**What and for whom**
A battery-powered crop-spraying drone with a 50-litre tank, for spraying contractors and large farms. Farm-machinery dealers sell and repair it. It replaces tractor passes on wet or steep ground.

**Volume and price**
- 20,000 a year.
- A mid-priced working machine: cost matters, but downtime in the season matters more.

**Flight**
- Carries 50 litres, or 60 kg of dense liquid.
- Take-off mass at most 140 kg.
- Full lift at least 1.5 times take-off weight.
- At least 5 minutes in the air on one charge, starting full.
- One failed low-voltage supply must not stop the flight control.
- Senses obstacles ahead and behind, and works at night.

**Spraying**
- At least 15 litres a minute in total.
- Drop size adjustable in flight, from 100 to 400 microns.
- Reports how many kilograms of liquid are left, whatever the mix.
- Fills from a 50 mm farm hose.

**Size and handling**
- Ready to fly: within 3.8 m square, rotors turning.
- Folds by hand, without tools, to within 2 m square for a trailer.
- Motors must not start with an arm unlocked.
- Stands with a full tank on a 15-degree side slope.
- Battery and tank come out without tools, the tank for washing.
- A dealer changes an arm, motor or pump with hand tools.

**Environment**
- Pesticide, liquid fertiliser, dust, sun and rough landings.
- Hosed down daily.

**Maker**
- A contract maker of light-metal and plastic equipment.
- No hand lay-up of fibre, and no carbon-filled moulding compound in stock.
- Tooling is acceptable at this volume; skilled hand fitting is not.

The designer's answer:

**What the aircraft must lift**

I aim for 62 kg empty with battery. With 60 kg of liquid that is 122 kg, and I work with 125 kg. Each of four rotors then carries 125 × 9.81 / 4 = 306 N in hover. I set full lift at 575 N a rotor, so the reserve is 2,300 / 1,226 = 1.9.

Full lift also sizes the arms: 575 N at 785 mm from the hinge gives 451 N m at the root. With an empty tank, full lift puts 2,300 / 62 = 37 N on each kilogram hung on the frame.

**Four large rotors, not six**

Hover power at a given lift falls as rotor diameter grows. Rotors of 1,300 mm would need about 1,575 / 1,300 = 1.21 times the power. Six rotors with the same total area would be 1.29 m each, but in a ring they span about 4.1 m, past the 3.8 m limit, and add two hinges and latches. Four of 1,575 mm span 3.35 by 3.28 m, with about 110 mm between the closest discs. The price is that a quadcopter can't fly on after losing a motor. Some 120 kg would then fall, so the flight module must keep the aircraft inside ground that the pilot has marked as cleared of people, and farther from its edge than a fall can carry it at that height and speed, even if field edges go unsprayed. This limit isn't in the model yet; it must be programmed, and the distance tested, before release.

**Battery ahead, liquid behind**

The liquid comes and goes, so it must sit near the rotors' middle. A pack above the tank would block the filler. Under the 322 mm high tank floor, a 276 mm pack leaves 46 mm to the stubble. So the pack drops in between nose and tank, where its weight and the nose's balance the tank. I estimate the centre of mass 18 mm from the rotors' middle when full and about 72 mm ahead of the frame's middle when empty; the front motors take up that difference.

**Arms that fold past each other**

Arms folding downward would hit the ground: they are 785 mm long and hinge at about 500 mm. They fold sideways instead, by 115 degrees. To let them cross, all four hinge pins lean forward 7 degrees, the front pair 49 mm above the rails' middle and the rear pair 49 mm below. Folded, the tubes cross 195 mm apart between centres. Open, they end nearly level, at 496 and 518 mm. The motor mounts are turned 5 degrees on the tubes, which leaves the shafts 4 degrees off upright.

The arm is a bought carbon tube, 50 by 45 mm. Where it leaves its sleeve the moment is 575 × 0.687 = 395 N m, and with a section modulus of 4,220 mm³ the stress is 94 MPa. The sleeve forks over a knuckle on the frame. If the 12 mm pin took the whole root moment, each ear would carry 451 / 0.080 = 5.6 kN, or 50 MPa of shear in the pin.

A stainless lever draws the arm against its stop and ends 3 degrees past centre, so load shuts it. A spring plunger locks the lever, and an inductive sensor 0.8 mm away reports it shut.

**A frame of two castings and two rails**

All the awkward shapes, such as knuckles, latch faces, stops and cable ways, go into one die-cast A380 cross member used at both ends, the rear one upside down. At 40,000 a year its die with four slides pays. The rails between are plain 6061 section, 60 by 30 by 2.5 mm, sawn and drilled. Crush sleeves let four M8 bolts a corner be tightened to 20 kN without flattening them, and two dowels hold position.

**Motor and blades**

Hover needs about 23 N m at 1,310 rpm, and full lift 43 N m at 1,800 rpm. A direct-drive outrunner with a 124 by 28 mm stator bears 34 N m continuously; its leads limit the rating to 25 N m, with 44 N m for short peaks. At the brief's 140 kg, hover would need 23 × 140 / 125 = 26 N m, so the lower mass is not a luxury. Base and bell are die-cast and turned, and vanes on the bell pull air through the winding.

Carbon-filled compound isn't available, so the blades are glass-filled nylon with deep sections, 9.6 mm thick at the widest chord and thickest a quarter of the way back. That is too thick to mould well in one shot, so blade and belly are moulded apart and bonded. A blade weighs about 0.43 kg with its centre some 0.35 m out, so it pulls with 0.43 × 0.35 × 188² = 5.3 kN, about 16 MPa across its eye. I expect no flutter below 2,200 rpm, which must be tested. Each blade swings on a pin for folding.

**Power to the arms and to the flight control**

Loaded hover draws about 295 A. The 52 V, 40 Ah pack lasts 40 / 295 × 60 = 8.1 minutes at full weight. Full lift takes 780 A, against the pack's 800 A for 10 seconds. Copper busbars feed a pair of AWG6 wires to each arm. These have no fuses, because a blown one would drop the aircraft; the pack compares its current with the controllers' sum instead.

Each speed controller sits under its rotor, its fins along the downwash and its board potted. Two 12 V supplies of 4 A each feed the main board, and either keeps the flight, positioning and radio modules alive.

**Getting liquid to the drops**

Pressure nozzles tie drop size to flow. A spinning disc separates them: speed sets the drops and the pump sets the flow. Four 82 mm discs run at up to 15,000 rpm, a rim speed of 0.041 × 1,571 = 64 m/s. They hang on stalks below the rotors, so the downwash carries the spray into the crop.

Shaft seals wear in gritty suspensions, so two pumps are driven by magnets through a closed wall. Pump bodies and discs are glass-filled PPS, the tank is HDPE, and the hoses are mostly EPDM. Hose and loom run inside each arm and pass the hinge with slack.

**A tank that weighs itself and lifts out**

The tank is blow-moulded, 3.5 mm thick, and holds about 53 litres to the brim. Welded feet straddle three load cells, each held by a ball-lock pin. Pumps and flow meter stay on the tank, so removal means three pins, two plugs and two self-closing couplings. Its front wall bulges when full, by up to 8.4 mm by my estimate, and the meter stands 11 mm from the battery. That margin is thin: contact would falsify the weight. The bulge must be measured on a full, sun-warmed tank, and the wall ribbed if the gap nearly closes.

**Legs and slope**

Two bent 25 by 2 mm aluminium loops lean out to a track of about 500 mm. With the mass as high as 650 mm, the aircraft tips at atan(249 / 650) = 21 degrees.

**Assembly and service**

Frame first, then landing gear, load cells and clips; the arms are pinned on with their motors already fitted. Looms and hoses go through the arms, then come battery guides, deck, tank, stalks, controllers, covers, blades and battery. An arm comes off by its pin once its loom, hose and latch are freed. A potted controller board is replaced with its case, not repaired.

**Check against the brief**

- 50 litres, 60 kg: volume met, about 53 litres; load to be tested.
- Take-off mass: met, 122 kg by estimate; above about 136 kg, hover would pass the motors' 25 N m rating.
- Lift reserve: 1.9 by calculation; to be tested on a thrust stand.
- Flight time: met by calculation, 8.1 minutes against 5, with no reserve kept.
- Low-voltage failure: missed. One 12 V converter may go dead, but both hang on one lead and its 12 A fuse, so one that shorts can blow it and the aircraft falls; before release each must get its own fused lead from the battery socket, and be tested. For that the power board's single 52 V input has to be split and the new fuses sized; the model still has the shared lead and fuse.
- Obstacles and night: radars ahead and behind, a camera bar and two lamps are fitted; range to be tested.
- 15 litres a minute: I expect 18; to be tested.
- Drop size: to be tested.
- Liquid left: load cells fitted; accuracy to be tested.
- 50 mm filling hose: missed. It fits, as the strainer is 84 mm wide at its narrowest. But the floor slots pass at most about 0.6 × 1,400 mm² × 1.25 m/s = 1,050 cm³/s, or 63 litres a minute, before it brims over, and such a hose can bring several times that. The tank's air must leave by the same slots, so the strainer's wall needs slots too, up to the tank's roof.
- Ready to fly: met, 3.35 by 3.28 m.
- Folded: met, about 1.7 by 1.5 m in the 2 m square, with the rear blades swung forward.
- Unlocked arm: a sensor on every latch; the start inhibit is to be tested.
- Side slope: met, 21 degrees where 15 are asked.
- Battery and tank without tools: met; two hand-pressed catches free the battery, and pins, plugs and couplings the tank.
- Dealer repairs: met with hand tools for arm, motor and pump; the motor's screws are reached only once its mount is off the tube.
- Chemicals, dust, sun, washing and rough landings: to be tested. The nylon stalks and blades take up water and soften, so strength and flutter must be tested on soaked ones. Ammonia and solvents attack the polycarbonate nose and chin covers, and oily mixes swell EPDM; what fails in real mixes must change material.
- Cost: not costed; parts, tooling and labour must be priced for 20,000 a year before release.
- Maker: no hand lay-up or carbon-filled compound is needed. Latch studs and sensor gaps are set by hand, so gauges must be made that need no skill.

design.py (build123d, millimetres) builds the pieces and their assembly, and ends with product, the parts list, where each made piece names the folder of its shop programs. Its other words: bodies: what moves as one, the first standing still; joins: how the copies of a body hold; joints: a tree, each at 0 in the pose drawn; stops: copies that meet at the end of a range; order: each copy with the way it comes from, and how far; show: about six seconds of the product at work; carries: the load of its use; yearly: how many are made in a year; spec: the ratings, loads, sizes and flows of such a product; drives: what moves each axis; tools: tool points with their payload; balances: it walks, flies, swims or balances; harnesses: wires and cables with their ends, holds and runs, cut to length; tolerances: datums, sizes and fits that matter, by piece. Part 1 of 5:

FILE: design.py
"""Crop-spraying quadcopter, 50 litres, with four folding arms, folding blades and four disc atomizers."""
import math
from functools import cache

from build123d import *


X, Y, Z = Vector(1, 0, 0), Vector(0, 1, 0), Vector(0, 0, 1)
CUT, KEEP = Mode.SUBTRACT, Mode.INTERSECT
SIDES = (1, -1)
PITCH = {3: 0.5, 4: 0.7, 5: 0.8, 6: 1, 8: 1.25, 10: 1.5}  # ISO 261 coarse
DRAFT, DIE_DRAFT = 1, 1.5


def sin(angle):
    return math.sin(math.radians(angle))


def cos(angle):
    return math.cos(math.radians(angle))


def tan(angle):
    return math.tan(math.radians(angle))


def ring(radius, count, start=0):
    return [(radius * cos(start + 360 * k / count), radius * sin(start + 360 * k / count)) for k in range(count)]


def grid(x, y):
    return [(x, y), (-x, y), (-x, -y), (x, -y)]


def box(x0, x1, y0, y1):
    return [(x0, y0), (x1, y0), (x1, y1), (x0, y1)]


def both(half):
    """An outline from its +x half."""
    return [*half, *[(-p[0], *p[1:]) for p in reversed(half)]]


def turn(points, angle, about=(0, 0)):
    return [(about[0] + p[0] * cos(angle) - p[1] * sin(angle), about[1] + p[0] * sin(angle) + p[1] * cos(angle), *p[2:]) for p in points]


# Layout. The nose points to -y and the aircraft's left is +x.
CORNERS = {"front left": (1, -1), "front right": (-1, -1), "rear right": (-1, 1), "rear left": (1, 1)}
FRAME_Z = 507  # middle of the side rails
PIN_X, PIN_Y, PIN_RISE = 233, 400, 49  # hinge pins: the front pair above the rails' middle, the rear pair below
CANT, SWEEP, TWIST = 7, 35, 5  # pins lean forward; arms from the x axis; mounts turned upright on their tubes
ARM_OFFSET, ARM_LENGTH, ARM_FOLD = 49, 785, 115
ROTOR_D = 1575
ROTOR_ANGLES = (150, 32, 162, 104)  # each from its arm
ROTOR_HANDS = (-1, 1, -1, 1)  # 1 is anticlockwise from above

# Centre frame
RAIL_X, RAIL_W, RAIL_H, RAIL_WALL, RAIL_END = 185, 30, 60, 2.5, 382
RAIL_TOP, RAIL_BOTTOM = FRAME_Z + RAIL_H / 2, FRAME_Z - RAIL_H / 2
RAIL_IN, RAIL_OUT = RAIL_X - RAIL_W / 2, RAIL_X + RAIL_W / 2
SECTION_R, CRUSH_SLEEVES = 3, {6: (10, 6.4), 8: (14, 8.4)}  # outside and bore of the sleeves round M6 and M8 bolts
FRAME_BOLTS, BOLT_WASHER = [(361, 4), (309, 18), (309, -18), (361, -18)], 1.6  # y and z from the rail's middle; class 10.9, tightened to 20 kN
FLANGE_NUT = (13, 8, 11, 17.9, 1.2)  # ISO 7043 M8: flats, thread length, height, flange and its rim
FRAME_DOWELS, DOWEL_D, DOWEL_L = [(335, 18), (335, -18)], 8, 16  # reamed through rail and cross member once they are bolted
BEAM_Y, BEAM_W, BEAM_H, BEAM_WALL = 335, 30, 20, 2.5
MEMBER_HALF, MEMBER_WALL, MEMBER_BACK, MEMBER_DRAFT, MEMBER_BRACE = 35, 4.5, 7, 1, 6
KNUCKLE_D, KNUCKLE_HALF, BUSH_D, BUSH_LENGTH, BUSH_FLANGE, PIN_D = 31, MEMBER_HALF - 0.4, 14, 15, 1, 12
FACET, FACET_LENGTH = 89, 32  # the catch's face, from the hinge pin
HORN_L, HORN_WALL = 40, 5.5  # the folded arm's stop, from the hinge pin; a wall props its tip on the tongue
STRUT_X, BOSSES_Y = 50, (-4.5, -46.8)
MEMBER_BOSSES = [(s * x, y) for x, y in zip((STRUT_X, 128), BOSSES_Y) for s in SIDES]
STRUT_BOSSES = [(s * STRUT_X, BOSSES_Y[1]) for s in SIDES]
MEMBER_DRAINS = [(s * x, y) for x, y in ((100, -26), (213, 24)) for s in SIDES]
TONGUE_NOSE, TONGUE_IN, TONGUE_OUT = -34, RAIL_OUT - 1.15, RAIL_OUT + 9
TONGUE = [(-14, MEMBER_HALF), (46, MEMBER_HALF), (99, TONGUE_NOSE), (94, -89, 10), (14, -80, 10), (-13, -MEMBER_HALF)]
TONGUE_SEAT_Y, TONGUE_SEAT_Z, LONG_CUTTER = 9.5, -17, 20  # where the rail's milled seat ends
END_WINDOW, SIDE_WINDOW = (-61, -22, -23, 23), (84, 180, -25, 18)  # cable ways
CELL_Y, CELL_W, CELL_H, CELL_SCREW, CELL_FOOT, CELL_PAD = 0, 16, 14, 30, 5, 36  # load cells
LOCK_D, LOCK_Z, CHEEK_IN, CHEEK_T = 6, 9, CELL_W / 2 + 1.2, 5.7  # ball-lock pins, and the cheeks of the tank's feet
RIVET_NUT_D, RIVET_NUT_L = 6, 10  # M4

# Arm root and latch
TUBE_D, TUBE_BORE, TUBE_START, TUBE_SHORT = 50, 45, 8, 15
SLEEVE_LENGTH, SLEEVE_D, SLEEVE_BORE, SLEEVE_DRAFT, SLEEVE_SCREW_X = 98, 60, 50.2, 0.75, 82
SPRING_T, SPRING_SET = 1.5, 1.7  # the hinge's disc spring, 2.05 high when free, draws the ears onto the bushes with 2.5 kN
EAR_IN, EAR_OUT, EAR_R, EAR_FLAT, EAR_REACH = KNUCKLE_HALF + BUSH_FLANGE + 0.05, 44.5, 16, 29.5, 56
EAR_TAIL, EAR_BLEND, WEB_Y, WEB_FOOT = 68, 25, 16.5, 19  # the ear's loaded edge blends into the main web, which runs out as a gusset
WEB_SECTIONS = [(0, 8, 42), (EAR_TAIL + 1, 5.6, 41), (SLEEVE_LENGTH - 3, 4, 22)]  # place along the arm, thickness, height
LEAD_IN_X, LEAD_IN = -10, 10  # the fork's mouth flares by this angle
LATCH_X, LATCH_SEAT, SEAT_STOCK, LATCH_T, LATCH_SWING, LATCH_HANDLE = 44, 41.5, 1.6, 5, 100, 105
STUD_X, STUD_D, STUD_THROW, STOP_R, STOP_D, OVER_CENTRE = -15, 10, 0.6, 19, 8.5, 3
PLUNGER_R, PLUNGER_D, PLUNGER_PITCH, PLUNGER_REACH, PLUNGER_STROKE = 32, 5, 0.75, 4.5, 5  # the latch's safety catch
SENSOR_X, SENSOR_Z, SENSOR_L, SENSOR_GAP = -24, 19, 17, 0.8  # each sensor is screwed in to this gap from its shut lever
BUNG_X, BUNG_T, BUNG_HOLE, BUNG_SLIT = 440, 12, 9, 1.2

# Arm tip: z is measured from the tube's axis, x from the motor's
MOUNT_TOP, MOUNT_END, MOUNT_BAND, ARCH_R, SPLIT, LUG_T, LUG_W = 49, -105, 22, 31, 1, 9, 43.5
CLAMP_SCREWS = [(x, s * 36.5) for x in (-96, -72) for s in SIDES]
KEY_X, KEY_D = -84, 7  # the cap's peg, in a slot whose ends give the left and the right twist
TOWER = (-38, 52, -36, 36)
MOTOR_SCREWS = ring(36, 4, 45)
LEAD_SLOT = (29, 46.5, -11, 11)
POD_X, POD_WALL, POD_SCREWS = 6, 2, [(-12, 20), (24, 20)]
POD = [(0, -41), (45, -38.5, 10), (66, -14, 22), (71, 21, 22), (61, MOUNT_TOP - 0.5)]

# Motor: z is measured from the top of the mount
BEARING_BORE, BEARING_D, BEARING_W, BEARING_RING = 20, 42, 12, 27  # 6004
BEARINGS_Z = (3, 29)
JOURNAL_D, HOUSING_D = BEARING_BORE + 0.01, BEARING_D - 0.02  # k5 and N7
BORE_DEPTH = BEARINGS_Z[1] + BEARING_W
BASE_D, BASE_FLOOR, BASE_RIM, BASE_TOP, LIP_D = 138, 3, 10, 44, 36
STATOR_BORE, STATOR_D, STATOR_Z, STATOR_H, COIL_END, AIR_GAP = 50, 124, 14, 28, 3, 0.6
BELL_D, BELL_BORE, BELL_Z, BELL_PLATE, BRIM_Z, BRIM_D = 140, 134, 12, 46, 49, 170
MAGNET_Z, MAGNET_H = 13, 30
VANES, VANE_TOP, FAN_T, FAN_EYE, HUB_TOP, HUB_STOCK = 18, 56, 1.5, 68, 62, 0.5
FAN_SCREWS = ring(76, 3, 30)
SHAFT_END, SHAFT_HEAD, SHAFT_HEAD_H, SHAFT_PRESS = -8, 26, 4, 0.05

# Rotor head
HUB_SCREWS = grid(22.5, 13)
BLADE_PIVOT, BLADE_ROOT, BLADE_EYE, WASHER_T = 55, 13, 23, 1
PLATE_T, PLATE_W, SPACER_L = 6, 45, 60
SPACER_H = BLADE_ROOT + 2 * WASHER_T
BLADE_Z = HUB_TOP + PLATE_T + SPACER_H / 2
HEAD_TOP = HUB_TOP + 2 * PLATE_T + SPACER_H
BLADE_START, BLADE_TIP, BLADE_CONE, BLADE_LAND = 32, ROTOR_D / 2 - BLADE_PIVOT, 30, 1
# Blade sections at even steps: leading edge, trailing edge, thickness, pitch
BLADE_ROWS = [(22, -22, 10.2, 0), (27, -37, 10.2, 8), (32.5, -53, 10, 15), (36, -65, 9.8, 18.3), (37.5, -70, 9.6, 18.8), (37, -69, 9.3, 18.3),
              (36, -67, 8.9, 17.3), (35, -64, 8.4, 16.3), (33, -61, 7.8, 15.3), (31, -57, 7.1, 14.6), (29, -53, 6.4, 14), (26, -49, 5.6, 13.5),
              (23, -44, 4.8, 13), (20, -39, 4, 12.6), (15, -33, 3.2, 12.3), (2, -20, 2, 11.8)]
BELLY_ROWS, BELLY_MARGIN, BELLY_BACK = 12, 3.5, (0.92, 0.85, 0.76, 0.6)  # its sections; its edges, behind the leading edge and as shares of the chord
BLADE_CAMBER, BLADE_CREST = 0.04, 0.25  # of the chord. Solid, and thickest so far forward, a blade is free of flutter to 2200 rpm

# Speed controller: x along the arm, z from the tube's axis toward the fins
ESC_X, ESC_L, ESC_W, ESC_CORNER = -202, 186, 94, 13
ESC_FLOOR, ESC_WALL, FIN_H, FINS, FIN_PITCH, FINS_X, COVER_WALL = 45, 2, 8, 29, 5.1, 7, 2.5
ESC_SCREWS = grid(52, 51.5)
ESC_BOARD, ESC_BOARD_SCREWS, ESC_PAD, PAD_FREE, BOARD_T = (156, 82), grid(72, 35), 3, 3.5, 1.6
SUPPLY_PADS, PHASE_PADS, WIRE_HOLE = [(-51, 8), (-51, -8)], [(52, y) for y in (-10.5, 0, 10.5)], 5.4
DATA_SOCKET, SPRAYER_SOCKET, SOCKET_H, BULLET_D, POTTING_Z = (-65, 0), (67, 0), 7, 9, 34.5
BRIDGE_X, BRIDGE_Y, BRIDGE_ROW = (0, 19.5, 34.5), (-22.5, 0, 22.5), 5.5  # high switches, low switches and shunts of the three phases
ESC_CANS = [(x, s * y) for s in SIDES for x in range(-62, -28, 11) for y in (23.9, 34.8)]
ESC_CHOKE, ESC_SUPPRESSOR = (60, -21.5), (42, 36.5)
TUBE_SLOT_X, TUBE_SLOT = 61, (56, 30)
LAMP_X, LAMP_SLOT, LAMP_LEDS = -73, (9, 48), (-18, -6, 6, 18)

# Stalk and atomizer. Rows: z, inboard edge, outboard edge, half width
STALK_ROWS = [(-34, -34, 6, 15), (-58, -32, 4, 14), (-82, -38, 4, 16), (-106, -53, 2, 20.5), (-130, -68, -1, 24.5),
              (-154, -81, -5, 27), (-178, -89, -13, 28), (-202, -90, -30, 28), (-226, -90, -34, 28)]
STALK_WALL, TAB_T = 2, 6
STALK_SCREWS = [(-16, -48), (-16, -80), (-45, -143), (-56, -175)]  # two through the mount's tongue, then valve and motor
ATOMIZER_X, ATOMIZER_Z, ATOMIZER_H, ATOMIZER_FLANGE = -62, -226, 42, 5
COLLAR_D, COLLAR_H, COLLAR_SCREWS, INLET_DROP = 56, 19, ring(19, 2, 90), 9
COLLAR_GASKET, COLLAR_SET, PORT_THREAD = 1.5, 1.2, 8  # the gasket is squeezed by 20%; ports are M10 x 1
DISC_D, DISC_Z, DISC_HUB, DISC_RIBS, DISC_TEETH = 82, -265, 9, 12, 36
VALVE_X, VALVE_Z, VALVE_HALF, COIL_D = 11, -143, 30, 24

# Landing gear
LEG_D, LEG_WALL, LEG_BEND, LEG_LEAN, LEG_RAKE = 25, 2, 56, 7.8, 28
LEG_TOPS_Y = (-335, 222)
LOOP = [(-502, 0), (-300, 84), (225, 84), (418, 0)]  # corners of feet and skid, as y and z
KNEES_Z = (255, 135)
SOCKET_D, SOCKET_LENGTH, SOCKET_SEAT, SOCKET_BOLT, SOCKET_SCREW = 34, 76, 18, 58, 38
BRACE_D, BRACE_WALL, BRACES_Z, BRACE_GAP = 20, 1.5, (313, 234), 16
TEE_WALL, TEE_SCREWS, TEE_BOSS = 3, [(21, 18), (24, -18)], 9
RADAR_D, RADAR_L, RADAR_DROP, HANGER_X, HANGER_SCREW = 104, 150, 78, 36, 19
AERIAL_AT, AERIAL_SCREW = 120, 20  # along the front legs

# Battery bay
BATTERY_Y, BATTERY_W, BATTERY_L, BATTERY_Z, BATTERY_H = -210, 281, 160, 412, 276
GUIDE_X, GUIDE_WALL, GUIDE_TOP, GUIDE_BOLT_Y, GUIDE_BOLT_Z, GUIDE_SEAT = 141, 3, 600, 55, 523, 6
CATCH_Z, CATCH_ROOT, CATCH_TOP, CATCH_T, CATCH_DEPTH = 584, 534, 650, 2.5, 2.5

# Tank and pumps
TANK_WALL, TANK_TOP, TANK_SHOULDER, TANK_STEP, TANK_FLOOR, TANK_DRAFT = 3.5, 764, 556, RAIL_BOTTOM + 25, 322, 1.5
TANK_FRONT = -87  # behind the battery, with room for the meter on this wall when the full tank bulges
NECK_Y, NECK_D, NECK_TOP = 100, 136, 786
RAMP_Z, RAMP_W, RAMP_ARC, RAMP_LEAN, CAP_LUGS = -9, 3, 70, 2, (-26, 0, 26)  # the cap's quarter-turn thread
STRAINER_T, GASKET_T, GASKET_SET, CAP_SKIRT = 2, 3, 2.1, 16  # the foam gaskets are squeezed by 30%
PUMP_Y, PUMP_Z, PUMP_X, PUMP_TURN = TANK_FRONT + 43, 272, 66, 45
OUTLET_Z, OUTLET_D, OUTLET_BORE, OUTLET_HALF = 314, 34, 25, 26
UNION_D, UNION_PITCH, UNION_THREAD, UNION_NUT, SPIGOT_L = 27, 2, 12, 8, 12
FILTER_DROP = 32
VOLUTE_BORE, VOLUTE_DEPTH, NOZZLE, COUPLING_L, PUMP_SCREWS = 52, 15, 44, 13, ring(34, 4, 45)
SHROUD_R, SHROUD_BACK = 14, -1  # the impeller's vanes overhang its shroud, so that the liquid puts little thrust on the spindle
CAN_T, CAN_TOP, LANTERN_TOP, PUMP_MOTOR_L, PUMP_MOTOR_SCREWS = 3, 25, 40, 38, ring(15, 2)
BRACKET_T, BRACKET_SCREWS, HANGER_L = 2, [(s * 13, 39) for s in SIDES], 16
PUMP_MOTOR_Z = LANTERN_TOP + BRACKET_T
METER_Z, METER_SCREWS, METER_PORT, METER_HALF = 464, grid(46, 12), 28, 46
JUNCTION_Z, JUNCTION_SCREWS, PAD_H, GAUGE_Z = 527, [(s * 46, -9) for s in SIDES], 10, 372
JUNCTION_SIZE, GAUGE_HOLE, GAUGE_BOSS = (80, 28, 22), 16, 10
HOSE_D = 12

# Nose and tail
NOSE_RIM, NOSE_TOP, NOSE_BACK, NOSE_WALL, CHIN_FLOOR = 606, 690, -294, 2.5, 514
NOSE_PLAN = [(46, -640), (176, -552), (217, -400), (196, NOSE_BACK)]
DECK_Z, DECK_T, BOSS_H = 615, 3, 7
DECK_PLAN = [(44.5, -631), (168, -547), (208, -400), (188.5, -301.6)]  # 4.5 inside the cover
RIM_SEAL, KERB_H, FOAM_SET = 6.5, 6, 0.7  # foam seals are squeezed to this share
RADAR_SEAL, ANTENNA_SEAL, BAY_GASKET = (117, 106, 6.5), (39, 34, 4), 2  # outside, bore and thickness
STRUT_W, STRUT_H, STRUT_FEET_Y = 12, 18, (*BOSSES_Y, -74, -152)
NOSE_SCREWS = [(s * x, y) for x, y in ((112, -566), (176, -335)) for s in SIDES]
CHIN_SCREWS = [(s * x, y) for x, y in ((22, -617), (154, -530)) for s in SIDES]
TURRET_Y, TURRET_D, TURRET_Z, TURRET_TOP, RADOME_FOOT = -518, 106, 678, 838, 5
TURRET_SCREWS, PEDESTAL = grid(40, 14), grid(STRUT_X + 1.5, 26)
BAR_Y, BAR_Z, BAR_SIZE, BAR_SCREWS, BAR_PLUG = -603, 660, (160, 38, 26), [(s * 46, 8) for s in SIDES], (-22, 6)
BAR_PLAN = both([(56, -BAR_SIZE[1] / 2), (BAR_SIZE[0] / 2, 0), (BAR_SIZE[0] / 2, BAR_SIZE[1] / 2)])
RTK_X, RTK_Y, RTK_D, RTK_TOP, RTK_COLLAR = 170, -440, 34, 733, 694
SOCKET_Y, SOCKET_SIZE, SOCKET_SCREWS, SOCKET_LEAD_Y = -336, (84, 62, 32), [(s * 50, 0) for s in SIDES], -16
SPOUT_X, SPOUT_Z, SPOUT_D = 65, 12, 10  # the socket's leads leave by two spouts
BUS_L, BUS_W, BUS_T, BUS_Y, BUS_Z, BUS_POST, BUS_LUGS = 96, 30, 5, 18, 602, 15, grid(39, 7.5)
BUS_COVER, BUS_ROOM, BUS_COVER_T, BUS_COVER_SCREWS = (130, 72), 22, 2, [(s * 58, 0) for s in SIDES]
MAIN_BOARD, MAIN_AT, MAIN_SCREWS = (200, 72), (0, -420), grid(94, 30) + [(0, 30), (0, -30)]
POWER_BOARD, POWER_AT, POWER_SCREWS = (84, 60), (116, -342), grid(37, 25)
MODULE, MODULE_SCREWS = (56, 46, 22), [(s * 33, 0) for s in SIDES]
MODULES_AT = {"Flight module": (-99, -512), "Positioning module": (99, -512), "Radio module": (-116, -335)}
DECK_WAYS = [(-30, 30, -482, -460), (106, 148, -414, -378), (-148, -106, -414, -378)]
GIMBAL_Y, GIMBAL_DROP, GIMBAL_SCREW, WORK_LAMP_AT, WORK_LAMP_SCREW = -572, 26, 14, (82, -530), 16
TAIL_DEPTH, TAIL_WALL = 36, 2.5

# Cable and hose ways along the rails
LOOM_X, LOOM_Z, LOOM_D, HOSE_Z, CLIPS_Y, CLIP_SCREW_Z, BRANCH_Y = 158, 505, 15, 489, (-284, -8, 140, 288), 524, -116
TIE_MOUNTS_Y, TIE_MOUNT_H, CLIP_TAB = (-272, -190), 5, 3


# ---------------------------------------------------------------- features

def sketch(points, r=0, grow=0):
    """A polygon with corners of radius r, or of a point's third number, offset outward by grow."""
    spots = [Vector(p[0], p[1]) for p in points]
    sense = math.copysign(1, sum(a.cross(b).Z for a, b in zip(spots, spots[1:] + spots[:1])))
    corners = []
    for k, spot in enumerate(spots):
        come, go = (spot - spots[k - 1]).normalized(), (spots[(k + 1) % len(spots)] - spot).normalized()
        spot += (come + go).cross(Z) * (sense * grow / (1 + come.dot(go)))
        radius = points[k][2] if len(points[k]) > 2 else r
        if radius:
            bend = math.atan2(come.cross(go).Z, come.dot(go))
            radius = max(radius + grow * sense * math.copysign(1, bend), 0.2)
            reach = radius * math.tan(abs(bend) / 2)
            corners.append([spot - come * reach, spot + (go - come).normalized() * (math.hypot(radius, reach) - radius), spot + go * reach])
        else:
            corners.append([spot])
    edges = []
    for corner, following in zip(corners, corners[1:] + corners[:1]):
        if len(corner) == 3:
            edges.append(Edge.make_three_point_arc(*corner))
        if (following[0] - corner[-1]).length > 1e-5:
            edges.append(Edge.make_line(corner[-1], following[0]))
    return Face(Wire(edges))


def pad(points, z0, z1, draft=0, r=0, grow=0, on=Plane.XY, mode=Mode.ADD):
    """Extrudes an outline from z0 to z1; with draft it narrows on the way."""
    start = on.offset(z0) * sketch(points, r, grow)
    if not draft:
        return extrude(start, z1 - z0, dir=on.z_dir, mode=mode)
    return loft([start, on.offset(z1) * sketch(points, r, grow - abs(z1 - z0) * tan(draft))], ruled=True, mode=mode)


def turned(profile, at=(0, 0, 0), along=Z, r=0, grow=0, mode=Mode.ADD):
    """Revolves a profile of (radius, height)."""
    return revolve(Plane(at, z_dir=along) * (Plane.XZ * sketch(profile, r, grow)), Axis(at, along), mode=mode)


def peg(at, along, d, length, draft=0, mode=Mode.ADD):
    """A round boss or core pin that narrows from d."""
    return turned([(0, 0), (d / 2, 0), (d / 2 - length * tan(draft), length), (0, length)], at, along, mode=mode)


def tube(d, bore, z0, z1, mode=Mode.ADD):
    return turned(box(bore / 2, d / 2, z0, z1), mode=mode)


def around(feature, count, start=0, mode=Mode.ADD):
    with PolarLocations(0, count, start):
        add(feature, mode=mode)


def hole(at, along, d, depth, tap=False, pitch=None, ream=False):
    """A drilled hole. A tapped one is drawn at its major diameter."""
    return {"at": Vector(at), "along": Vector(along), "d": d, "depth": depth, "pitch": (pitch or PITCH[d]) if tap else 0, "ream": ream}


def drill(holes):
    for h in holes:
        peg(h["at"] - h["along"], h["along"], h["d"], h["depth"] + 1, mode=CUT)


def facet(point, bearing, rise):
    """A face through a point. It looks toward the bearing (0 is +x, -90 the nose) and upward by rise."""
    return Vector(point), Vector(cos(bearing) * cos(rise), sin(bearing) * cos(rise), sin(rise))


def faceted(facets, r, wall=0):
    """The symmetric body inside the facets, with edges of radius r; with wall, the room in it."""
    core = Solid.make_box(3000, 3000, 3000, Plane((-1500, -1500, -1500)))
    for point, normal in facets:
        for s in SIDES if abs(normal.X) > 1e-6 else (1,):
            way = Vector(s * normal.X, normal.Y, normal.Z).normalized()
            core = core.split(Plane(Vector(s * point.X, point.Y, point.Z) - way * r, z_dir=way), Keep.BOTTOM)
    return core.offset_3d([], r - wall, kind=Kind.ARC)


def creases(solid):
    """The edges at which two faces meet at an angle."""
    sides = {}
    for face in solid.faces():
        for edge in face.edges():
            sides.setdefault(edge, []).append(face)
    return ShapeList(e for e, faces in sides.items() if len(faces) == 2 and faces[0].normal_at(e @ 0.5).get_angle(faces[1].normal_at(e @ 0.5)) > 4)


def facing(at, way):
    """The place of a screw or nut that bears at a point, with its head toward way."""
    return Plane(at, z_dir=way).location


def spot(place, *point):
    return (place * Pos(*point)).position


def way(place, direction):
    return spot(place, direction) - place.position


# ---------------------------------------------------------------- places

MEMBERS = [Pos(0, -s * PIN_Y, FRAME_Z + s * PIN_RISE) * Rot(CANT + 90 - 90 * s, 0, 0) for s in SIDES]  # the rear one lies upside down
MEMBER_ENDS = [Pos(s * PIN_X, 0, 0) * Rot(0, 90 - 90 * s, 0) * Rot(0, 0, -SWEEP) for s in SIDES]


class Arm:
    """The places on one arm. x runs outward along the tube."""

    def __init__(self, k, name):
        self.k, self.name, self.hand = k, name, ROTOR_HANDS[k]
        self.side, self.end = CORNERS[name]
        self.fold = -self.side * self.end  # the side of the tube on which the pin stands
        bearing = 90 - self.side * (90 - self.end * SWEEP)
        self.pin = Pos(self.side * PIN_X, self.end * PIN_Y, FRAME_Z - self.end * PIN_RISE) * Rot(CANT, 0, 0) * Rot(0, 0, bearing)
        self.root = self.pin * Pos(0, -self.fold * ARM_OFFSET, 0)
        self.sleeve = self.root * Rot(90 - 90 * self.fold, 0, 0)
        self.lever = self.root * Pos(LATCH_X, -self.fold * (LATCH_SEAT + LATCH_T / 2), 0) * Rot(90, 0, 0)
        self.plunger = self.sleeve * facing((LATCH_X + PLUNGER_R, -LATCH_SEAT - LATCH_T, 0), -Y)
        self.bung = self.root * Plane((BUNG_X, 0, 0), -Y, -X).location
        self.tip = self.root * Pos(ARM_LENGTH, 0, 0) * Rot(-self.side * TWIST, 0, 0)
        self.esc = self.tip * Pos(ESC_X, 0, 0) * Rot(-90 * self.fold, 0, 0)
        self.board = self.esc * Pos(0, 0, ESC_FLOOR - ESC_PAD) * Rot(180, 0, 0)
        self.motor = self.tip * Pos(0, 0, MOUNT_TOP)
        self.rotor = self.motor * Rot(0, 0, ROTOR_ANGLES[k])
        self.pivots = [self.rotor * Rot(0, 0, a) * Pos(BLADE_PIVOT, 0, 0) for a in (0, 180)]
        self.atomizer = self.tip * Pos(ATOMIZER_X, 0, ATOMIZER_Z)
        self.collar = self.atomizer * Pos(0, 0, -ATOMIZER_FLANGE)
        self.disc = self.tip * Pos(ATOMIZER_X, 0, DISC_Z)
        self.member = MEMBERS[self.end > 0]
        at, out = on_facet(self.side, STUD_X, 0)
        self.stud = self.member * Plane(at, out.cross(Z * -self.end).cross(out), out).location
        self.sensor = self.member * facing(*on_facet(self.side, SENSOR_X, -self.end * SENSOR_Z))
        proud = LATCH_SEAT - SENSOR_GAP - abs((self.root.inverse() * self.sensor).position.Y)
        self.sensor_back = self.sensor * Pos(0, 0, proud - SENSOR_L)

    def one(self, piece):
        return f"{piece}-{self.k + 1}"

    def all(self, piece, count):
        return [f"{piece}-{self.k * count + i + 1}" for i in range(count)]

    def blade(self, i, layer="Blade"):
        return f"{layer} {'CCW' if self.hand > 0 else 'CW'}-{self.k // 2 * 2 + i + 1}"


def on_facet(side, along, z):
    """A point on the cross member's drafted catch face, and the way out of it."""
    (x, y), (nx, ny) = turn([(along, (MEMBER_HALF - z) * tan(MEMBER_DRAFT) - FACET)], -SWEEP, (PIN_X, 0))[0], turn([(0, -1)], -SWEEP)[0]
    return Vector(side * x, y, z), Vector(side * nx, ny, -tan(MEMBER_DRAFT)).normalized()


ARMS = [Arm(k, name) for k, name in enumerate(CORNERS)]
LOOPS = [Pos(s * RAIL_X, 0, RAIL_BOTTOM) * Rot(0, -s * LEG_LEAN, 0) for s in SIDES]


def leg(side, end):
    """The top of a leg: z runs up the tube, x outward."""
    return LOOPS[side < 0] * Pos(0, LEG_TOPS_Y[end > 0], 0) * Rot(end * LEG_RAKE, 0, 0) * Rot(0, 0, 90 - 90 * side)


def brace_joint(side, end):
    """Where a brace meets a leg: x runs along the brace, y nearly up the leg."""
    up = way(leg(side, end), Z)
    at = leg(side, end).position - up * ((RAIL_BOTTOM - BRACES_Z[end > 0]) / up.Z)
    return Plane(at, x_dir=X * -side, z_dir=(X * -side).cross(up)).location


LEGS = [leg(*c) for c in CORNERS.values()]
TEES = [brace_joint(*c) for c in CORNERS.values()]
BRACES = [Pos(0, t.position.Y, t.position.Z) for t in (TEES[0], TEES[3])]
BRACE_HALVES = [round(t.position.X - BRACE_GAP) for t in (TEES[0], TEES[3])]
AERIALS = [place * Pos(0, 0, -AERIAL_AT) for place in LEGS[:2]]
CELLS = [Pos(s * RAIL_X, CELL_Y, RAIL_TOP) * Rot(0, 0, 90 - 90 * s) for s in SIDES] + [Pos(0, BEAM_Y, RAIL_BOTTOM) * Rot(0, 0, -90)]
GUIDES = [Pos(0, BATTERY_Y, 0) * Rot(0, 0, 90 - 90 * s) for s in SIDES]
CLIPS = [Pos(0, y, 0) * Rot(0, 0, 90 - 90 * s) for s in SIDES for y in CLIPS_Y]
TIE_MOUNTS = [Pos(s * (RAIL_X - 2), y, RAIL_TOP) for s in SIDES for y in TIE_MOUNTS_Y]
PUMPS = [Plane((s * PUMP_X, PUMP_Y, PUMP_Z), x_dir=(0, -sin(PUMP_TURN), cos(PUMP_TURN)), z_dir=X * s).location for s in SIDES]
HANGERS = [Plane((s * (PUMP_X + LANTERN_TOP), PUMP_Y, PUMP_Z), Y * s, X * s).location for s in SIDES]
FILTER = Pos(0, PUMP_Y, PUMP_Z - FILTER_DROP)
LOCKS = [p * facing((CHEEK_IN + CHEEK_T, 0, LOCK_Z), X) for p in CELLS]
METER = Pos(0, TANK_FRONT - PAD_H, METER_Z) * Rot(90, 0, 0)
JUNCTION = Pos(0, TANK_FRONT - PAD_H, JUNCTION_Z) * Rot(90, 0, 0)
GAUGE = facing((0, TANK_FRONT, GAUGE_Z), -Y)
NECK = Pos(0, NECK_Y, NECK_TOP + 0.1)  # the neck is trimmed up to 0.1 long
TURRET, BAR, SOCKET = Pos(0, TURRET_Y, TURRET_Z), Pos(0, BAR_Y, BAR_Z), Pos(0, SOCKET_Y, DECK_Z)
BUSBARS, BUS_FLOOR = [Pos(0, SOCKET_Y + s * BUS_Y, BUS_Z) for s in SIDES], Pos(0, SOCKET_Y, DECK_Z - DECK_T - BUS_ROOM)
MAIN, POWER = Pos(*MAIN_AT, DECK_Z + BOSS_H), Pos(*POWER_AT, DECK_Z + BOSS_H)
MODULES = {name: Pos(*at, DECK_Z + BOSS_H) for name, at in MODULES_AT.items()}
GIMBAL = Pos(0, GIMBAL_Y, CHIN_FLOOR)
WORK_LAMPS = [Pos(s * WORK_LAMP_AT[0], WORK_LAMP_AT[1], CHIN_FLOOR) for s in SIDES]


# ---------------------------------------------------------------- centre frame

MEMBER_PLAN = both(turn([(-1, -1.2, 0), (-1, -FACET, 5), (-FACET_LENGTH, -FACET, 12)], -SWEEP, (PIN_X, 0))[::-1] + [(PIN_X - 8, 0, 0)])
MEMBER_HOLES = [hole(at, -out, 8, MEMBER_WALL + 1, tap=True, pitch=1) for s in SIDES for z in SIDES for at, out in [on_facet(s, SENSOR_X, z * SENSOR_Z)]]
MEMBER_HOLES += [hole((s * PIN_X, 0, MEMBER_HALF), -Z, BUSH_D, 2 * MEMBER_HALF, ream=True) for s in SIDES]
MEMBER_HOLES += [hole(at, -out, 8.2, MEMBER_WALL + 1) for s in SIDES for at, out in [on_facet(s, STUD_X, 0)]]
MEMBER_HOLES += [hole(spot(MEMBERS[0].inverse(), s * TONGUE_OUT, -y, FRAME_Z + z), X * -s, d, TONGUE_OUT - TONGUE_IN, ream=d == DOWEL_D)
                 for s in SIDES for points, d in ((FRAME_BOLTS, CRUSH_SLEEVES[8][1]), (FRAME_DOWELS, DOWEL_D)) for y, z in points]


BRACE_WALL_LINE = [(PIN_X - 2, 12), (TONGUE_OUT + 6, 41, 6)]


def member_windows(mode=CUT):
    """The cable ways that the die's slides form."""
    ends = [pad(box(*END_WINDOW), s * (PIN_X + 70), s * (PIN_X - 52), 0.5, 14, 1, Plane.YZ, mode) for s in SIDES]
    x0, x1, z0, z1 = SIDE_WINDOW
    return ends + [pad(box(s * x0, s * x1, z0, z1), -160, MEMBER_BACK + 4, 0.5, 12, 1.4, Plane.XZ, mode) for s in SIDES]


def tongue_wedge(side, mode=Mode.ADD):
    return pad(box(side * TONGUE_IN, side * TONGUE_OUT, -18, 104), MEMBER_HALF, -88, 0.5, mode=mode)


@cache
def member_casting():
    depth = turn([(-FACET_LENGTH, -FACET)], -SWEEP)[0][1]
    room = both(turn([(-1 - MEMBER_WALL, -(MEMBER_BACK + (1 + MEMBER_WALL) * sin(SWEEP)) / cos(SWEEP), 1.5), (-1 - MEMBER_WALL, MEMBER_WALL - FACET, 2),
                      (-FACET_LENGTH - MEMBER_WALL * tan(SWEEP / 2), MEMBER_WALL - FACET, 16)], -SWEEP, (PIN_X, 0)))
    with BuildPart() as tongue:
        tongue_wedge(1)
        pad(TONGUE, RAIL_X, PIN_X, on=Plane.YZ, mode=KEEP)
        pad(box(RAIL_X, RAIL_OUT + 3, 0, 120), MEMBER_HALF, TONGUE_SEAT_Z + 2, 0.5, mode=CUT)
    with BuildPart() as end:
        peg((PIN_X, 0, MEMBER_HALF), -Z, KNUCKLE_D, 2 * MEMBER_HALF, 0.55)
        pad(turn([(-5, 1.5 - FACET), (-0.2, 1.5 - FACET), (1.6, 3.5 - FACET), (1.6, 13 - FACET), (-5, 13 - FACET)], -SWEEP, (PIN_X, 0)), MEMBER_HALF, -MEMBER_HALF, MEMBER_DRAFT)  # the open stop
        brace = [(TONGUE_OUT - 2, -3), (PIN_X + 1, -3), *BRACE_WALL_LINE, (TONGUE_OUT - 2, 43)]
        pad(brace, MEMBER_HALF, -MEMBER_HALF, 0.55)  # braces the knuckle on the tongue
        reach = ARM_OFFSET - SLEEVE_D / 2 + MEMBER_HALF * tan(MEMBER_DRAFT)
        prop = HORN_L - HORN_WALL
        horn = [(3.4, -12.5), (8, -reach), (HORN_L, -reach - (HORN_L - 6) * tan(SLEEVE_DRAFT), 3), (HORN_L, 35), (prop, 35), (26, 18.5, 0), (prop, 19.5),
                (prop, HORN_WALL - reach), (11.2, -12.8, 1.2), (8.6, -9.2)]  # the folded stop
        pad(turn(horn, ARM_FOLD - SWEEP, (PIN_X, 0)), MEMBER_HALF, -MEMBER_HALF, MEMBER_DRAFT, 2)
    with BuildPart() as member:
        pad(MEMBER_PLAN, MEMBER_HALF, -MEMBER_HALF, MEMBER_DRAFT)
        for feature in (tongue.part, end.part):
            add([feature, feature.mirror(Plane.YZ)])
        pad(room, MEMBER_HALF, MEMBER_WALL - MEMBER_HALF, MEMBER_DRAFT, mode=CUT)
        for s in SIDES:  # the brace is hollow down to its floor
            hollow = [(TONGUE_OUT - 1, -0.5, 3), (PIN_X - 13, -0.5, 2), (PIN_X - 12, 7, 12), (PIN_X - 1 - MEMBER_BRACE, 11, 2), (TONGUE_OUT + 1, 45 - MEMBER_BRACE, 2),
                      (TONGUE_OUT - 2, 45 - MEMBER_BRACE, 1.5)]
            pad([(s * x, y, r) for x, y, r in hollow], MEMBER_HALF, MEMBER_WALL - MEMBER_HALF - 0.5, 0.6, mode=CUT)
        for x, y in both([(RAIL_OUT + 4, -MEMBER_BACK - 1), (PIN_X - 14.5, -MEMBER_BACK - 1.5)]):  # flutes core out the junctions
            peg((x, y, MEMBER_HALF), -Z, 6.5, 2 * MEMBER_HALF - MEMBER_WALL, MEMBER_DRAFT, CUT)
        pad(box(-2.5, 2.5, depth + 2, -2), 2 - MEMBER_HALF, 0, MEMBER_DRAFT)
        for x, y in MEMBER_BOSSES + STRUT_BOSSES:
            wall, tip = (-1.5, y - 4.6) if y > depth / 2 else (depth + 1.5, y + 4.6)
            pad([(x - 4.6, wall), (x - 4.6, tip, 4), (x + 4.6, tip, 4), (x + 4.6, wall)], 2 - MEMBER_HALF, MEMBER_HALF, 0.6)
        for s in SIDES:
            turned([(0, 0), (BUSH_D / 2 + 0.5, 0), (BUSH_D / 2 - 0.5, 1), (BUSH_D / 2 - 1.3, 2 * MEMBER_HALF - 1.8), (BUSH_D / 2 + 0.5, 2 * MEMBER_HALF),
                    (0, 2 * MEMBER_HALF)], (s * PIN_X, 0, MEMBER_HALF), -Z, mode=CUT)
        for x, y in MEMBER_DRAINS:
            peg((x, y, MEMBER_WALL - MEMBER_HALF), -Z, 7, MEMBER_WALL, 3, CUT)
        member_windows()
    return member.part


def make_cross_member():
    with BuildPart() as member:
        add(member_casting())
        for s in SIDES:
            seat = box(s * (RAIL_OUT - LONG_CUTTER), s * RAIL_OUT, TONGUE_SEAT_Y - LONG_CUTTER / 2, 130)
            pad(seat, TONGUE_SEAT_Z, -90, r=LONG_CUTTER / 2, mode=CUT)
            pad(box(0, 6, -FACET - 6, 20 - FACET), -40, 40, on=Plane(MEMBER_ENDS[s < 0]), mode=CUT)
            for z in SIDES:
                peg((s * PIN_X, 0, z * KNUCKLE_HALF), Z * z, LONG_CUTTER + 2, 1, mode=CUT)  # seats of the bushes' flanges
        for x, y in MEMBER_BOSSES + STRUT_BOSSES:
            turned([(0, 0), (2, 0), (2, 12.4), (1.65, 12.4), (1.65, 14.4), (0, 15.4)], (x, y, MEMBER_HALF), -Z, mode=CUT)  # M4
        drill(MEMBER_HOLES)
    return member.part


def sleeved(middle, entry, bolt, across):
    """A bolt's two holes in a box section: its crush sleeve enters by one wall and bears on the other."""
    outside, bore = CRUSH_SLEEVES[bolt]
    return [hole(Vector(middle) + entry * (s * across / 2), entry * -s, d, RAIL_WALL + 1) for s, d in zip(SIDES, (outside + 0.2, bore))]


def rail_holes(side):
    holes = [h for y, z in FRAME_BOLTS for s in SIDES for h in sleeved((0, s * y, -s * z), X * -side, 8, RAIL_W)]
    holes += [hole((side * RAIL_W / 2, s * y, -s * z), X * -side, DOWEL_D, RAIL_WALL + 1, ream=True) for y, z in FRAME_DOWELS for s in SIDES]
    holes += [h for s in SIDES for h in sleeved((0, BATTERY_Y + s * GUIDE_BOLT_Y, GUIDE_BOLT_Z - FRAME_Z), X * side, 6, RAIL_W)]
    holes += [h for y in [BEAM_Y] + [top + s * SOCKET_SCREW for top in LEG_TOPS_Y for s in SIDES] for h in sleeved((0, y, 0), Z, 6, RAIL_H)]
    holes += [hole((0, CELL_Y + s * CELL_SCREW, RAIL_H / 2), -Z, RIVET_NUT_D, RAIL_WALL + 1) for s in SIDES]
    return holes + [hole((-side * RAIL_W / 2, y, CLIP_SCREW_Z - FRAME_Z), X * side, RIVET_NUT_D, RAIL_WALL + 1) for y in (*CLIPS_Y, BRANCH_Y)]


def rail(side):
    with BuildPart() as part:
        pad(grid(RAIL_W / 2, RAIL_H / 2), -RAIL_END, RAIL_END, r=SECTION_R, on=Plane.XZ)
        pad(grid(RAIL_W / 2, RAIL_H / 2), -RAIL_END, RAIL_END, r=SECTION_R, grow=-RAIL_WALL, on=Plane.XZ, mode=CUT)
        drill(rail_holes(side))
    return part.part


def make_left_rail():
    return rail(1)


def make_right_rail():
    return rail(-1)


BEAM_HOLES = [h for s in SIDES for h in sleeved((s * RAIL_X, 0, 0), -Z, 6, BEAM_H)]
BEAM_HOLES += [hole((s * CELL_SCREW, 0, BEAM_H / 2), -Z, RIVET_NUT_D, BEAM_WALL + 1) for s in SIDES]


def make_tank_beam():
    with BuildPart() as beam:
        pad(grid(BEAM_W / 2, BEAM_H / 2), 2 - RAIL_OUT, RAIL_OUT - 2, r=SECTION_R, on=Plane.YZ)
        pad(grid(BEAM_W / 2, BEAM_H / 2), -RAIL_OUT, RAIL_OUT, r=SECTION_R, grow=-BEAM_WALL, on=Plane.YZ, mode=CUT)
        drill(BEAM_HOLES)
    return beam.part


def make_battery_guide():
    half, back = BATTERY_L / 2 + 0.5, GUIDE_X + GUIDE_WALL
    w, foot = half + GUIDE_WALL, BATTERY_Z - 4
    rim = [(-w, GUIDE_TOP), (-w, foot, 5), (w, foot, 5), (w, GUIDE_TOP), (half + 1.5, GUIDE_TOP), (half, GUIDE_TOP - 12), (half, BATTERY_Z, 1.5),
           (-half, BATTERY_Z, 1.5), (-half, GUIDE_TOP - 12), (-half - 1.5, GUIDE_TOP)]
    with BuildPart() as guide:
        pad(rim[:4], GUIDE_X, back, DRAFT, on=Plane.YZ)
        pad(rim, GUIDE_X, GUIDE_X - 22, 0.6, on=Plane.YZ)
        pad(box(-half + 6, half - 6, RAIL_BOTTOM + 1.6, RAIL_BOTTOM + 4.8), back - 1, RAIL_IN, 0.6, on=Plane.YZ)  # bears on the rail
        for s in SIDES:
            y = s * GUIDE_BOLT_Y
            pad(box(y - 1.2, y + 1.2, BATTERY_Z, RAIL_BOTTOM + 3), back - 1, back + 16, 0.6, on=Plane.YZ)
            peg((back - 1, y, GUIDE_BOLT_Z), X, 18, RAIL_IN - back + 1, DRAFT)
            peg((GUIDE_X, y, GUIDE_BOLT_Z), X, 12.4, RAIL_IN - GUIDE_X - GUIDE_SEAT, DRAFT, CUT)
            peg((RAIL_IN - GUIDE_SEAT, y, GUIDE_BOLT_Z), X, 6.7, GUIDE_SEAT, DRAFT, CUT)
        pad(box(-18, 18, CATCH_Z - 14, CATCH_Z), GUIDE_X, back, DRAFT, 2, on=Plane.YZ, mode=CUT)  # the battery's catch drops in here
    return guide.part


# ---------------------------------------------------------------- landing gear

def loop_corners():
    """The corners of a loop's centre line in its own plane; z = 0 is the rail's underside. Both feet just reach the floor."""
    down = lambda z: (z - RAIL_BOTTOM) / cos(LEG_LEAN)
    legs = [[(top + end * SOCKET_SEAT * sin(LEG_RAKE), -SOCKET_SEAT * cos(LEG_RAKE)), (top - end * down(knee) * tan(LEG_RAKE), down(knee))]
            for end, top, knee in zip((-1, 1), LEG_TOPS_Y, KNEES_Z)]
    corners = [Vector(0, y, z) for y, z in legs[0] + [(y, down(z)) for y, z in LOOP] + legs[1][::-1]]
    for k in (2, 5) * 5:
        back, on = ((corners[k + s] - corners[k]).normalized() for s in (-1, 1))
        centre = corners[k] + (back + on).normalized() * (LEG_BEND / sin(back.get_angle(on) / 2))
        corners[k] += Z * (down(LEG_D / 2) + LEG_BEND - centre.Z)
    return corners


def along_leg(end, distance):
    return Vector(LEG_D / 2, LEG_TOPS_Y[end > 0] + end * distance * sin(LEG_RAKE), -distance * cos(LEG_RAKE))


LOOP_HOLES = [hole(along_leg(end, SOCKET_BOLT), -X, 5.3, LEG_D) for end in SIDES]
LOOP_HOLES += [hole(along_leg(-1, AERIAL_AT + s * AERIAL_SCREW), -X, 4.5, LEG_D) for s in SIDES]

def make_landing_loop():
    corners = loop_corners()
    with BuildPart() as loop:
        with BuildLine() as path:
            FilletPolyline(corners, radius=LEG_BEND)
        with BuildSketch(Plane(corners[0], x_dir=X.cross(corners[1] - corners[0]), z_dir=corners[1] - corners[0])):
            Circle(LEG_D / 2)
            Circle(LEG_D / 2 - LEG_WALL, mode=CUT)
        sweep(path=path.line)
        drill(LOOP_HOLES)
    return loop.part


def socket_flange(end):
    """The rail's underside, seen from a left leg."""
    return Plane(leg(1, end).inverse() * Pos(leg(1, end).position))


def socket_holes(end):
    flange = socket_flange(end)
    holes = [hole(flange.from_local_coords((0, s * SOCKET_SCREW, 0)), -flange.z_dir, 6, 11, tap=True) for s in SIDES]
    return holes + [hole((SOCKET_D / 2, 0, -SOCKET_BOLT), -X, 5.3, SOCKET_D)]


@cache
def socket_casting(end):
    flange = socket_flange(end)
    with BuildPart() as socket:
        peg((0, 0, 12), -Z, SOCKET_D, SOCKET_LENGTH + 12, 0.75)
        for s in SIDES:  # gussets
            root = flange.from_local_coords((0, s * (SOCKET_SCREW - 8), 0))
            run = Vector(root.X, root.Y).length
            upright = Plane((0, 0, 0), x_dir=(root.X, root.Y, 0), z_dir=Z)
            loft([upright.offset(root.Z + 6) * sketch(box(10, run + 2, -3, 3), 1), upright.offset(-48) * sketch(box(10, 15.5, -2, 2), 1)], ruled=True)
        split(bisect_by=flange.offset(-3), keep=Keep.BOTTOM)
        pad(grid(22, SOCKET_SCREW + 12), 0, -6, 31, 12, on=flange)
        for s in SIDES:
            peg(flange.from_local_coords((0, s * SOCKET_SCREW, -5)), -flange.z_dir, 16, 3.6, 31)
        peg((0, 0, -SOCKET_LENGTH), Z, LEG_D - 0.6, SOCKET_LENGTH - SOCKET_SEAT, DRAFT, CUT)
        peg((0, 0, -SOCKET_SEAT), Z, LEG_D - 4, SOCKET_SEAT + 12, DIE_DRAFT, CUT)
    return socket.part


def leg_socket(end):
    with BuildPart() as socket:
        add(socket_casting(end))
        r = LEG_D / 2 + 0.05
        turned([(0, -SOCKET_LENGTH), (r + 0.5, -SOCKET_LENGTH), (r, 0.5 - SOCKET_LENGTH), (r, -SOCKET_SEAT), (0, -SOCKET_SEAT)], mode=CUT)
        drill(socket_holes(end))
    return socket.part


def make_leg_socket_a():
    return leg_socket(-1)


def make_leg_socket_b():
    return leg_socket(1)


def brace(half):
    with BuildPart() as part:
        turned(box(BRACE_D / 2 - BRACE_WALL, BRACE_D / 2, -half, half), along=X)
    return part.part


def make_front_brace():
    return brace(BRACE_HALVES[0])


def make_rear_brace():
    return brace(BRACE_HALVES[1])


TEE_LEG = way(TEES[0].inverse() * LEGS[0], Z)


def tee_bores(grow=0, mode=CUT):
    return [peg(TEE_LEG * -90, TEE_LEG, LEG_D + grow, 180, mode=mode), peg((0, 0, 0), X, BRACE_D + grow, 120, mode=mode)]


def tee_half(boss, bore):
    """Half of the clamp between a leg and a brace; it opens toward -z."""
    with BuildPart() as half:
        turned([(0, -25), (LEG_D / 2 + TEE_WALL, -23, 1), (LEG_D / 2 + TEE_WALL, 23, 1), (0, 25)], along=TEE_LEG)
        turned([(0, 0), (BRACE_D / 2 + TEE_WALL, 0), (BRACE_D / 2 + TEE_WALL, 48, 1), (0, 50)], along=X)
        pad([(8, -22), (30, -23.5), (44, -11), (44, 11), (27, 23.5), (11, 21)], 0, TEE_WALL + 0.5, DRAFT, 3)
        for x, y in TEE_SCREWS:
            peg((x, y, 0), Z, 9.5, boss, DRAFT)
            peg((x, y, 0), Z, bore, boss, 0.5, CUT)
        split(bisect_by=Plane.XY.offset(0.5))
        tee_bores()
    return half.part


def make_tee_clamp():
    return tee_half(TEE_BOSS, 4.7)


def make_tee_back():
    with BuildPart() as back:
        add(mirror(tee_half(TEE_BOSS + 4, 3.4), Plane.XY, mode=Mode.PRIVATE))
    return back.part


# ---------------------------------------------------------------- arm root

SLEEVE_R = TUBE_BORE / 2 + 10  # under the heads of the tube's screws
SLEEVE_HOLES = [hole((0, ARM_OFFSET, EAR_OUT), -Z, PIN_D, 2 * EAR_OUT, ream=True)]
SLEEVE_HOLES += [hole((SLEEVE_SCREW_X, 0, s * SLEEVE_R), Z * -s, 5, 9, tap=True) for s in SIDES]
LATCH_HOLES = [hole((x, -LATCH_SEAT, 0), Y, d, 18, tap=True) for x, d in ((LATCH_X, 6), (LATCH_X - STOP_R, 5))]
LATCH_HOLES += [hole((LATCH_X + PLUNGER_R, -LATCH_SEAT, 0), Y, PLUNGER_D + 0.3, 18)]


@cache
def sleeve_casting():
    with BuildPart() as ear:
        pad([(0, -19), (30, -18), (EAR_REACH, -5, 6), (EAR_REACH, 10, 4), (EAR_TAIL, WEB_Y - 3.5, 2), (EAR_TAIL, WEB_Y + 3.5, 2), (EAR_REACH - 2, 22, EAR_BLEND),
             (EAR_R * cos(62), ARM_OFFSET + EAR_R * sin(62)), (-EAR_R * cos(50), ARM_OFFSET - EAR_R * sin(50)), (0, ARM_OFFSET - EAR_R / sin(50))], 30, 50)
        peg((0, ARM_OFFSET, 30), Z, 2 * EAR_R, 20)
        low, high, lean = EAR_IN - 0.6, EAR_OUT + 0.6, 80 * tan(DRAFT)
        pad([(0, low), (80, low + lean), (80, high - lean), (0, high), (-80, high - lean), (-80, low + lean)], -70, 30, on=Plane.XZ, mode=KEEP)
        pad([(-25, EAR_OUT - 2), (17, EAR_OUT - 2), (26, EAR_OUT + 4), (-25, EAR_OUT + 4)], 0, 80, -DRAFT, on=Plane.YZ, mode=CUT)
        pad(box(-17.5, -10, 23, 39.5), 0, 34, DRAFT, on=Plane.YZ)
        loft([Plane.YZ.offset(x) * sketch(box(WEB_Y - thick / 2, WEB_Y + thick / 2, WEB_FOOT, top)) for x, thick, top in WEB_SECTIONS], ruled=True)
        pad(box(-5, 5, 26, SLEEVE_R + (SLEEVE_SCREW_X - 5) * tan(SLEEVE_DRAFT)), 0, SLEEVE_SCREW_X + 8, SLEEVE_DRAFT, 2, on=Plane.YZ)
    with BuildPart() as sleeve:
        pad([(-39, -30), (-19, 2 - EAR_OUT), (27, 2 - EAR_OUT), (27, EAR_OUT - 2), (-19, EAR_OUT - 2), (-39, 30)], 0, 5.5, DIE_DRAFT, 4, on=Plane.YZ)
        peg((0, 0, 0), X, SLEEVE_D + 12 * tan(SLEEVE_DRAFT), SLEEVE_LENGTH, SLEEVE_DRAFT)
        add([ear.part, ear.part.mirror(Plane.XY)])
        pad(box(-LATCH_SEAT + 0.3, -25, -5.25, 5.25), 0, LATCH_X + PLUNGER_R + 7, 0.5, on=Plane.YZ)
        seat = both([(7.5, -SEAT_STOCK, 1.5), (20, 5, 1.5), (17.5, 8.5, 1.5), (7.5, 2.8, 1.5)])  # the latch's seat; its flanks lift the plunger as the lever shuts
        pad([(depth - LATCH_SEAT, z, r) for z, depth, r in seat], 0, LATCH_X + PLUNGER_R + 8, SLEEVE_DRAFT, on=Plane.YZ)
        peg((SLEEVE_LENGTH, 0, 0), -X, SLEEVE_BORE - 0.5, SLEEVE_LENGTH - TUBE_START, SLEEVE_DRAFT, CUT)
        turned([(0, 0), (TUBE_BORE / 2 + 4, 0), (TUBE_BORE / 2 + 1.8, 2.5, 3), (TUBE_BORE / 2 + 1, TUBE_START), (0, TUBE_START)], along=X, mode=CUT)
    return sleeve.part


def make_arm_sleeve():
    with BuildPart() as sleeve:
        add(sleeve_casting())
        r = SLEEVE_BORE / 2
        turned([(0, TUBE_START), (r, TUBE_START), (r, SLEEVE_LENGTH - 0.8), (r + 0.8, SLEEVE_LENGTH), (0, SLEEVE_LENGTH)], along=X, mode=CUT)
        for s in SIDES:
            fork = [(LEAD_IN_X - 20, EAR_IN - 16), (50, EAR_IN - 16), (50, EAR_IN), (LEAD_IN_X, EAR_IN), (LEAD_IN_X - 20, EAR_IN + 20 * tan(LEAD_IN))]
            pad([(x, s * z) for x, z in fork], -EAR_FLAT, -70, on=Plane.XZ, mode=CUT)
            pad(box(-30, 50, EAR_FLAT, 70), s * EAR_OUT, s * (EAR_OUT + 16), mode=CUT)
        pad(box(-5, SLEEVE_LENGTH, -50, -LATCH_SEAT), -12, 12, mode=CUT)
        drill(SLEEVE_HOLES + LATCH_HOLES)
    return sleeve.part


PIN_FIT, PIN_THREAD, PIN_FLATS, PIN_HEAD, PIN_WASHER = PIN_D - 0.04, 15, 17, 4, 2
PIN_GRIPS = {"hinge": 2 * EAR_OUT + SPRING_SET - 1.2, "blade": HEAD_TOP - HUB_TOP - 0.3}


def shoulder_pin(grip):
    """A pin with a hexagon head, a ground shank and an M10 end."""
    with BuildPart() as pin:
        with BuildSketch():
            RegularPolygon(PIN_FLATS / 2, 6, major_radius=False)
        extrude(amount=PIN_HEAD)
        turned([(0, 0), (PIN_FIT / 2, 0), (PIN_FIT / 2, 0.6 - grip), (5, -grip), (5, 0.8 - grip - PIN_THREAD), (4.2, -grip - PIN_THREAD), (0, -grip - PIN_THREAD)])
    return pin.part


def make_hinge_pin():
    return shoulder_pin(PIN_GRIPS["hinge"])


def make_blade_pin():
    return shoulder_pin(PIN_GRIPS["blade"])


def lever_outline():
    """The jaw's flank draws the arm home like a cam and ends past centre, so the arm's load shuts it. Its tip covers the sensor only when it is shut."""
    stud, jaw = STUD_X - LATCH_X, STUD_D / 2 + 0.04
    floor, stop = STUD_THROW - jaw - 0.1, turn([(26, -STOP_D / 2, 2), (14, -STOP_D / 2, 1.5)], 180 - LATCH_SWING)
    hook = OVER_CENTRE + math.degrees(math.atan2(STUD_THROW, -stud))
    flank = lambda y: (stud - jaw / cos(hook) + (y - STUD_THROW) * tan(hook), y)
    return [(stud - 16, SENSOR_Z + 3, 3), (stud - 16, -23, 14), (0, -23, 30), (38, -10, 30), (LATCH_HANDLE, -9, 8), (LATCH_HANDLE, 9, 8), (34, 10, 14), (20, 24, 4), *stop,
            (-14, stop[1][1], 13), (-14, floor, 2.5), (*flank(floor), jaw - 0.2), (*flank(SENSOR_Z + 3), 3)]


LEVER_HOLES = [hole((0, 0, LATCH_T / 2), -Z, 8.2, LATCH_T, ream=True), hole((PLUNGER_R, 0, LATCH_T / 2), -Z, 8, LATCH_T, tap=True, pitch=PLUNGER_PITCH)]


def make_latch_lever():
    with BuildPart() as lever:
        pad(lever_outline(), -LATCH_T / 2, LATCH_T / 2)
        drill(LEVER_HOLES)
    return lever.part


def make_cable_bung():
    """Rubber, slit from both holes: it goes in by the controller's slot, clips over loom and hose, and is pushed home by a finger. The tube shuts the slits."""
    r = TUBE_BORE / 2
    with BuildPart() as bung:
        turned([(0, 0), (r + 0.4, 0), (r + 0.4, BUNG_T - 2), (r - 1, BUNG_T), (r - 3, BUNG_T), (r - 4, 5), (0, 5)])
        for s, d in zip(SIDES, (LOOM_D, HOSE_D)):
            peg((0, s * BUNG_HOLE, 0), Z, d, BUNG_T, mode=CUT)
            pad(box(-BUNG_SLIT / 2, BUNG_SLIT / 2, s * BUNG_HOLE, s * (r + 1)), 0, BUNG_T, mode=CUT)
    return bung.part


# ---------------------------------------------------------------- motor mount and pod

def tube_room(grow=0, start=-400, length=800, mode=CUT):
    return peg((start, 0, 0), X, TUBE_D + grow, length, mode=mode)


def clamp_half(end):
    """An arch over the tube, with two lugs."""
    with BuildPart() as half:
        turned([(0, MOUNT_END - 1), (ARCH_R + 2.5, MOUNT_END, 1), (ARCH_R + 2.5, MOUNT_END + MOUNT_BAND, 1), (ARCH_R, MOUNT_END + MOUNT_BAND + 1), (ARCH_R, end - 1), (0, end)], along=X)
        pad(box(MOUNT_END + 1.5, -64, -LUG_W, LUG_W), SPLIT, SPLIT + LUG_T, DIE_DRAFT, 6)
        split(bisect_by=Plane.XY.offset(SPLIT))
        for x, y in CLAMP_SCREWS[:2]:
            peg((x, y, SPLIT + LUG_T), Z, 11.5, 12, -DIE_DRAFT, CUT)
    return half.part


TOWER_SIDE = TOWER[3] - (POD_SCREWS[0][1] - SPLIT) * tan(DIE_DRAFT)
SADDLE_HOLES = [hole((x, y, SPLIT), Z, 6, LUG_T + 1, tap=True) for x, y in CLAMP_SCREWS]
SADDLE_HOLES += [hole((x, s * TOWER_SIDE, z), Y * -s, 4, 5, tap=True) for s in SIDES for x, z in POD_SCREWS]


@cache
def saddle_casting():
    with BuildPart() as saddle:
        add(clamp_half(TOWER[0] + 4))
        pad(box(*TOWER), SPLIT, MOUNT_TOP, DIE_DRAFT, 10)
        loft([Plane.XY.offset(26) * sketch(box(-60, -35, -2.5, 2.5), 1), Plane.XY.offset(46) * sketch(box(-40, -35, -1.8, 1.8), 1)], ruled=True)
        pad(box(*TOWER), SPLIT, MOUNT_TOP - 5, DIE_DRAFT, 10, -4.2, mode=CUT)
        peg((0, 0, MOUNT_TOP), Z, BEARING_D - 0.1, BEARINGS_Z[0], 3)  # centres the motor and keeps its bearings in
        peg((0, 0, MOUNT_TOP - 5), Z, LIP_D + 0.6, 8, 2, CUT)
        pad(box(*LEAD_SLOT), MOUNT_TOP - 5, MOUNT_TOP, 3, 6, mode=CUT)
        for x, y in MOTOR_SCREWS:
            peg((x, y, MOUNT_TOP - 5), Z, 7, 5, 3, CUT)
        tube_room(length=400 + TOWER[0] + 10)
    return saddle.part


def make_mount_saddle():
    with BuildPart() as saddle:
        add(saddle_casting())
        drill(SADDLE_HOLES)
    return saddle.part


CAP_HOLES = [hole((x, 4, z), -Y, 3.8, 8) for x, z in STALK_SCREWS[:2]]


def stalk_tongue(grow=0, mode=Mode.ADD):
    """An H-section; the stalk's bosses clamp its web."""
    x, z = STALK_SCREWS[1]
    quarter = [(5.6 - grow, 3.6), (5.8 - grow, 8.4 + grow), (9.3 + grow, 8.4 + grow), (9.5 + grow, 0)]
    section = both([(u, -v) for u, v in quarter] + quarter[-2::-1])
    return pad(section, -26, z - 7, 0.6, on=Plane((x, 0, 0)), mode=mode)
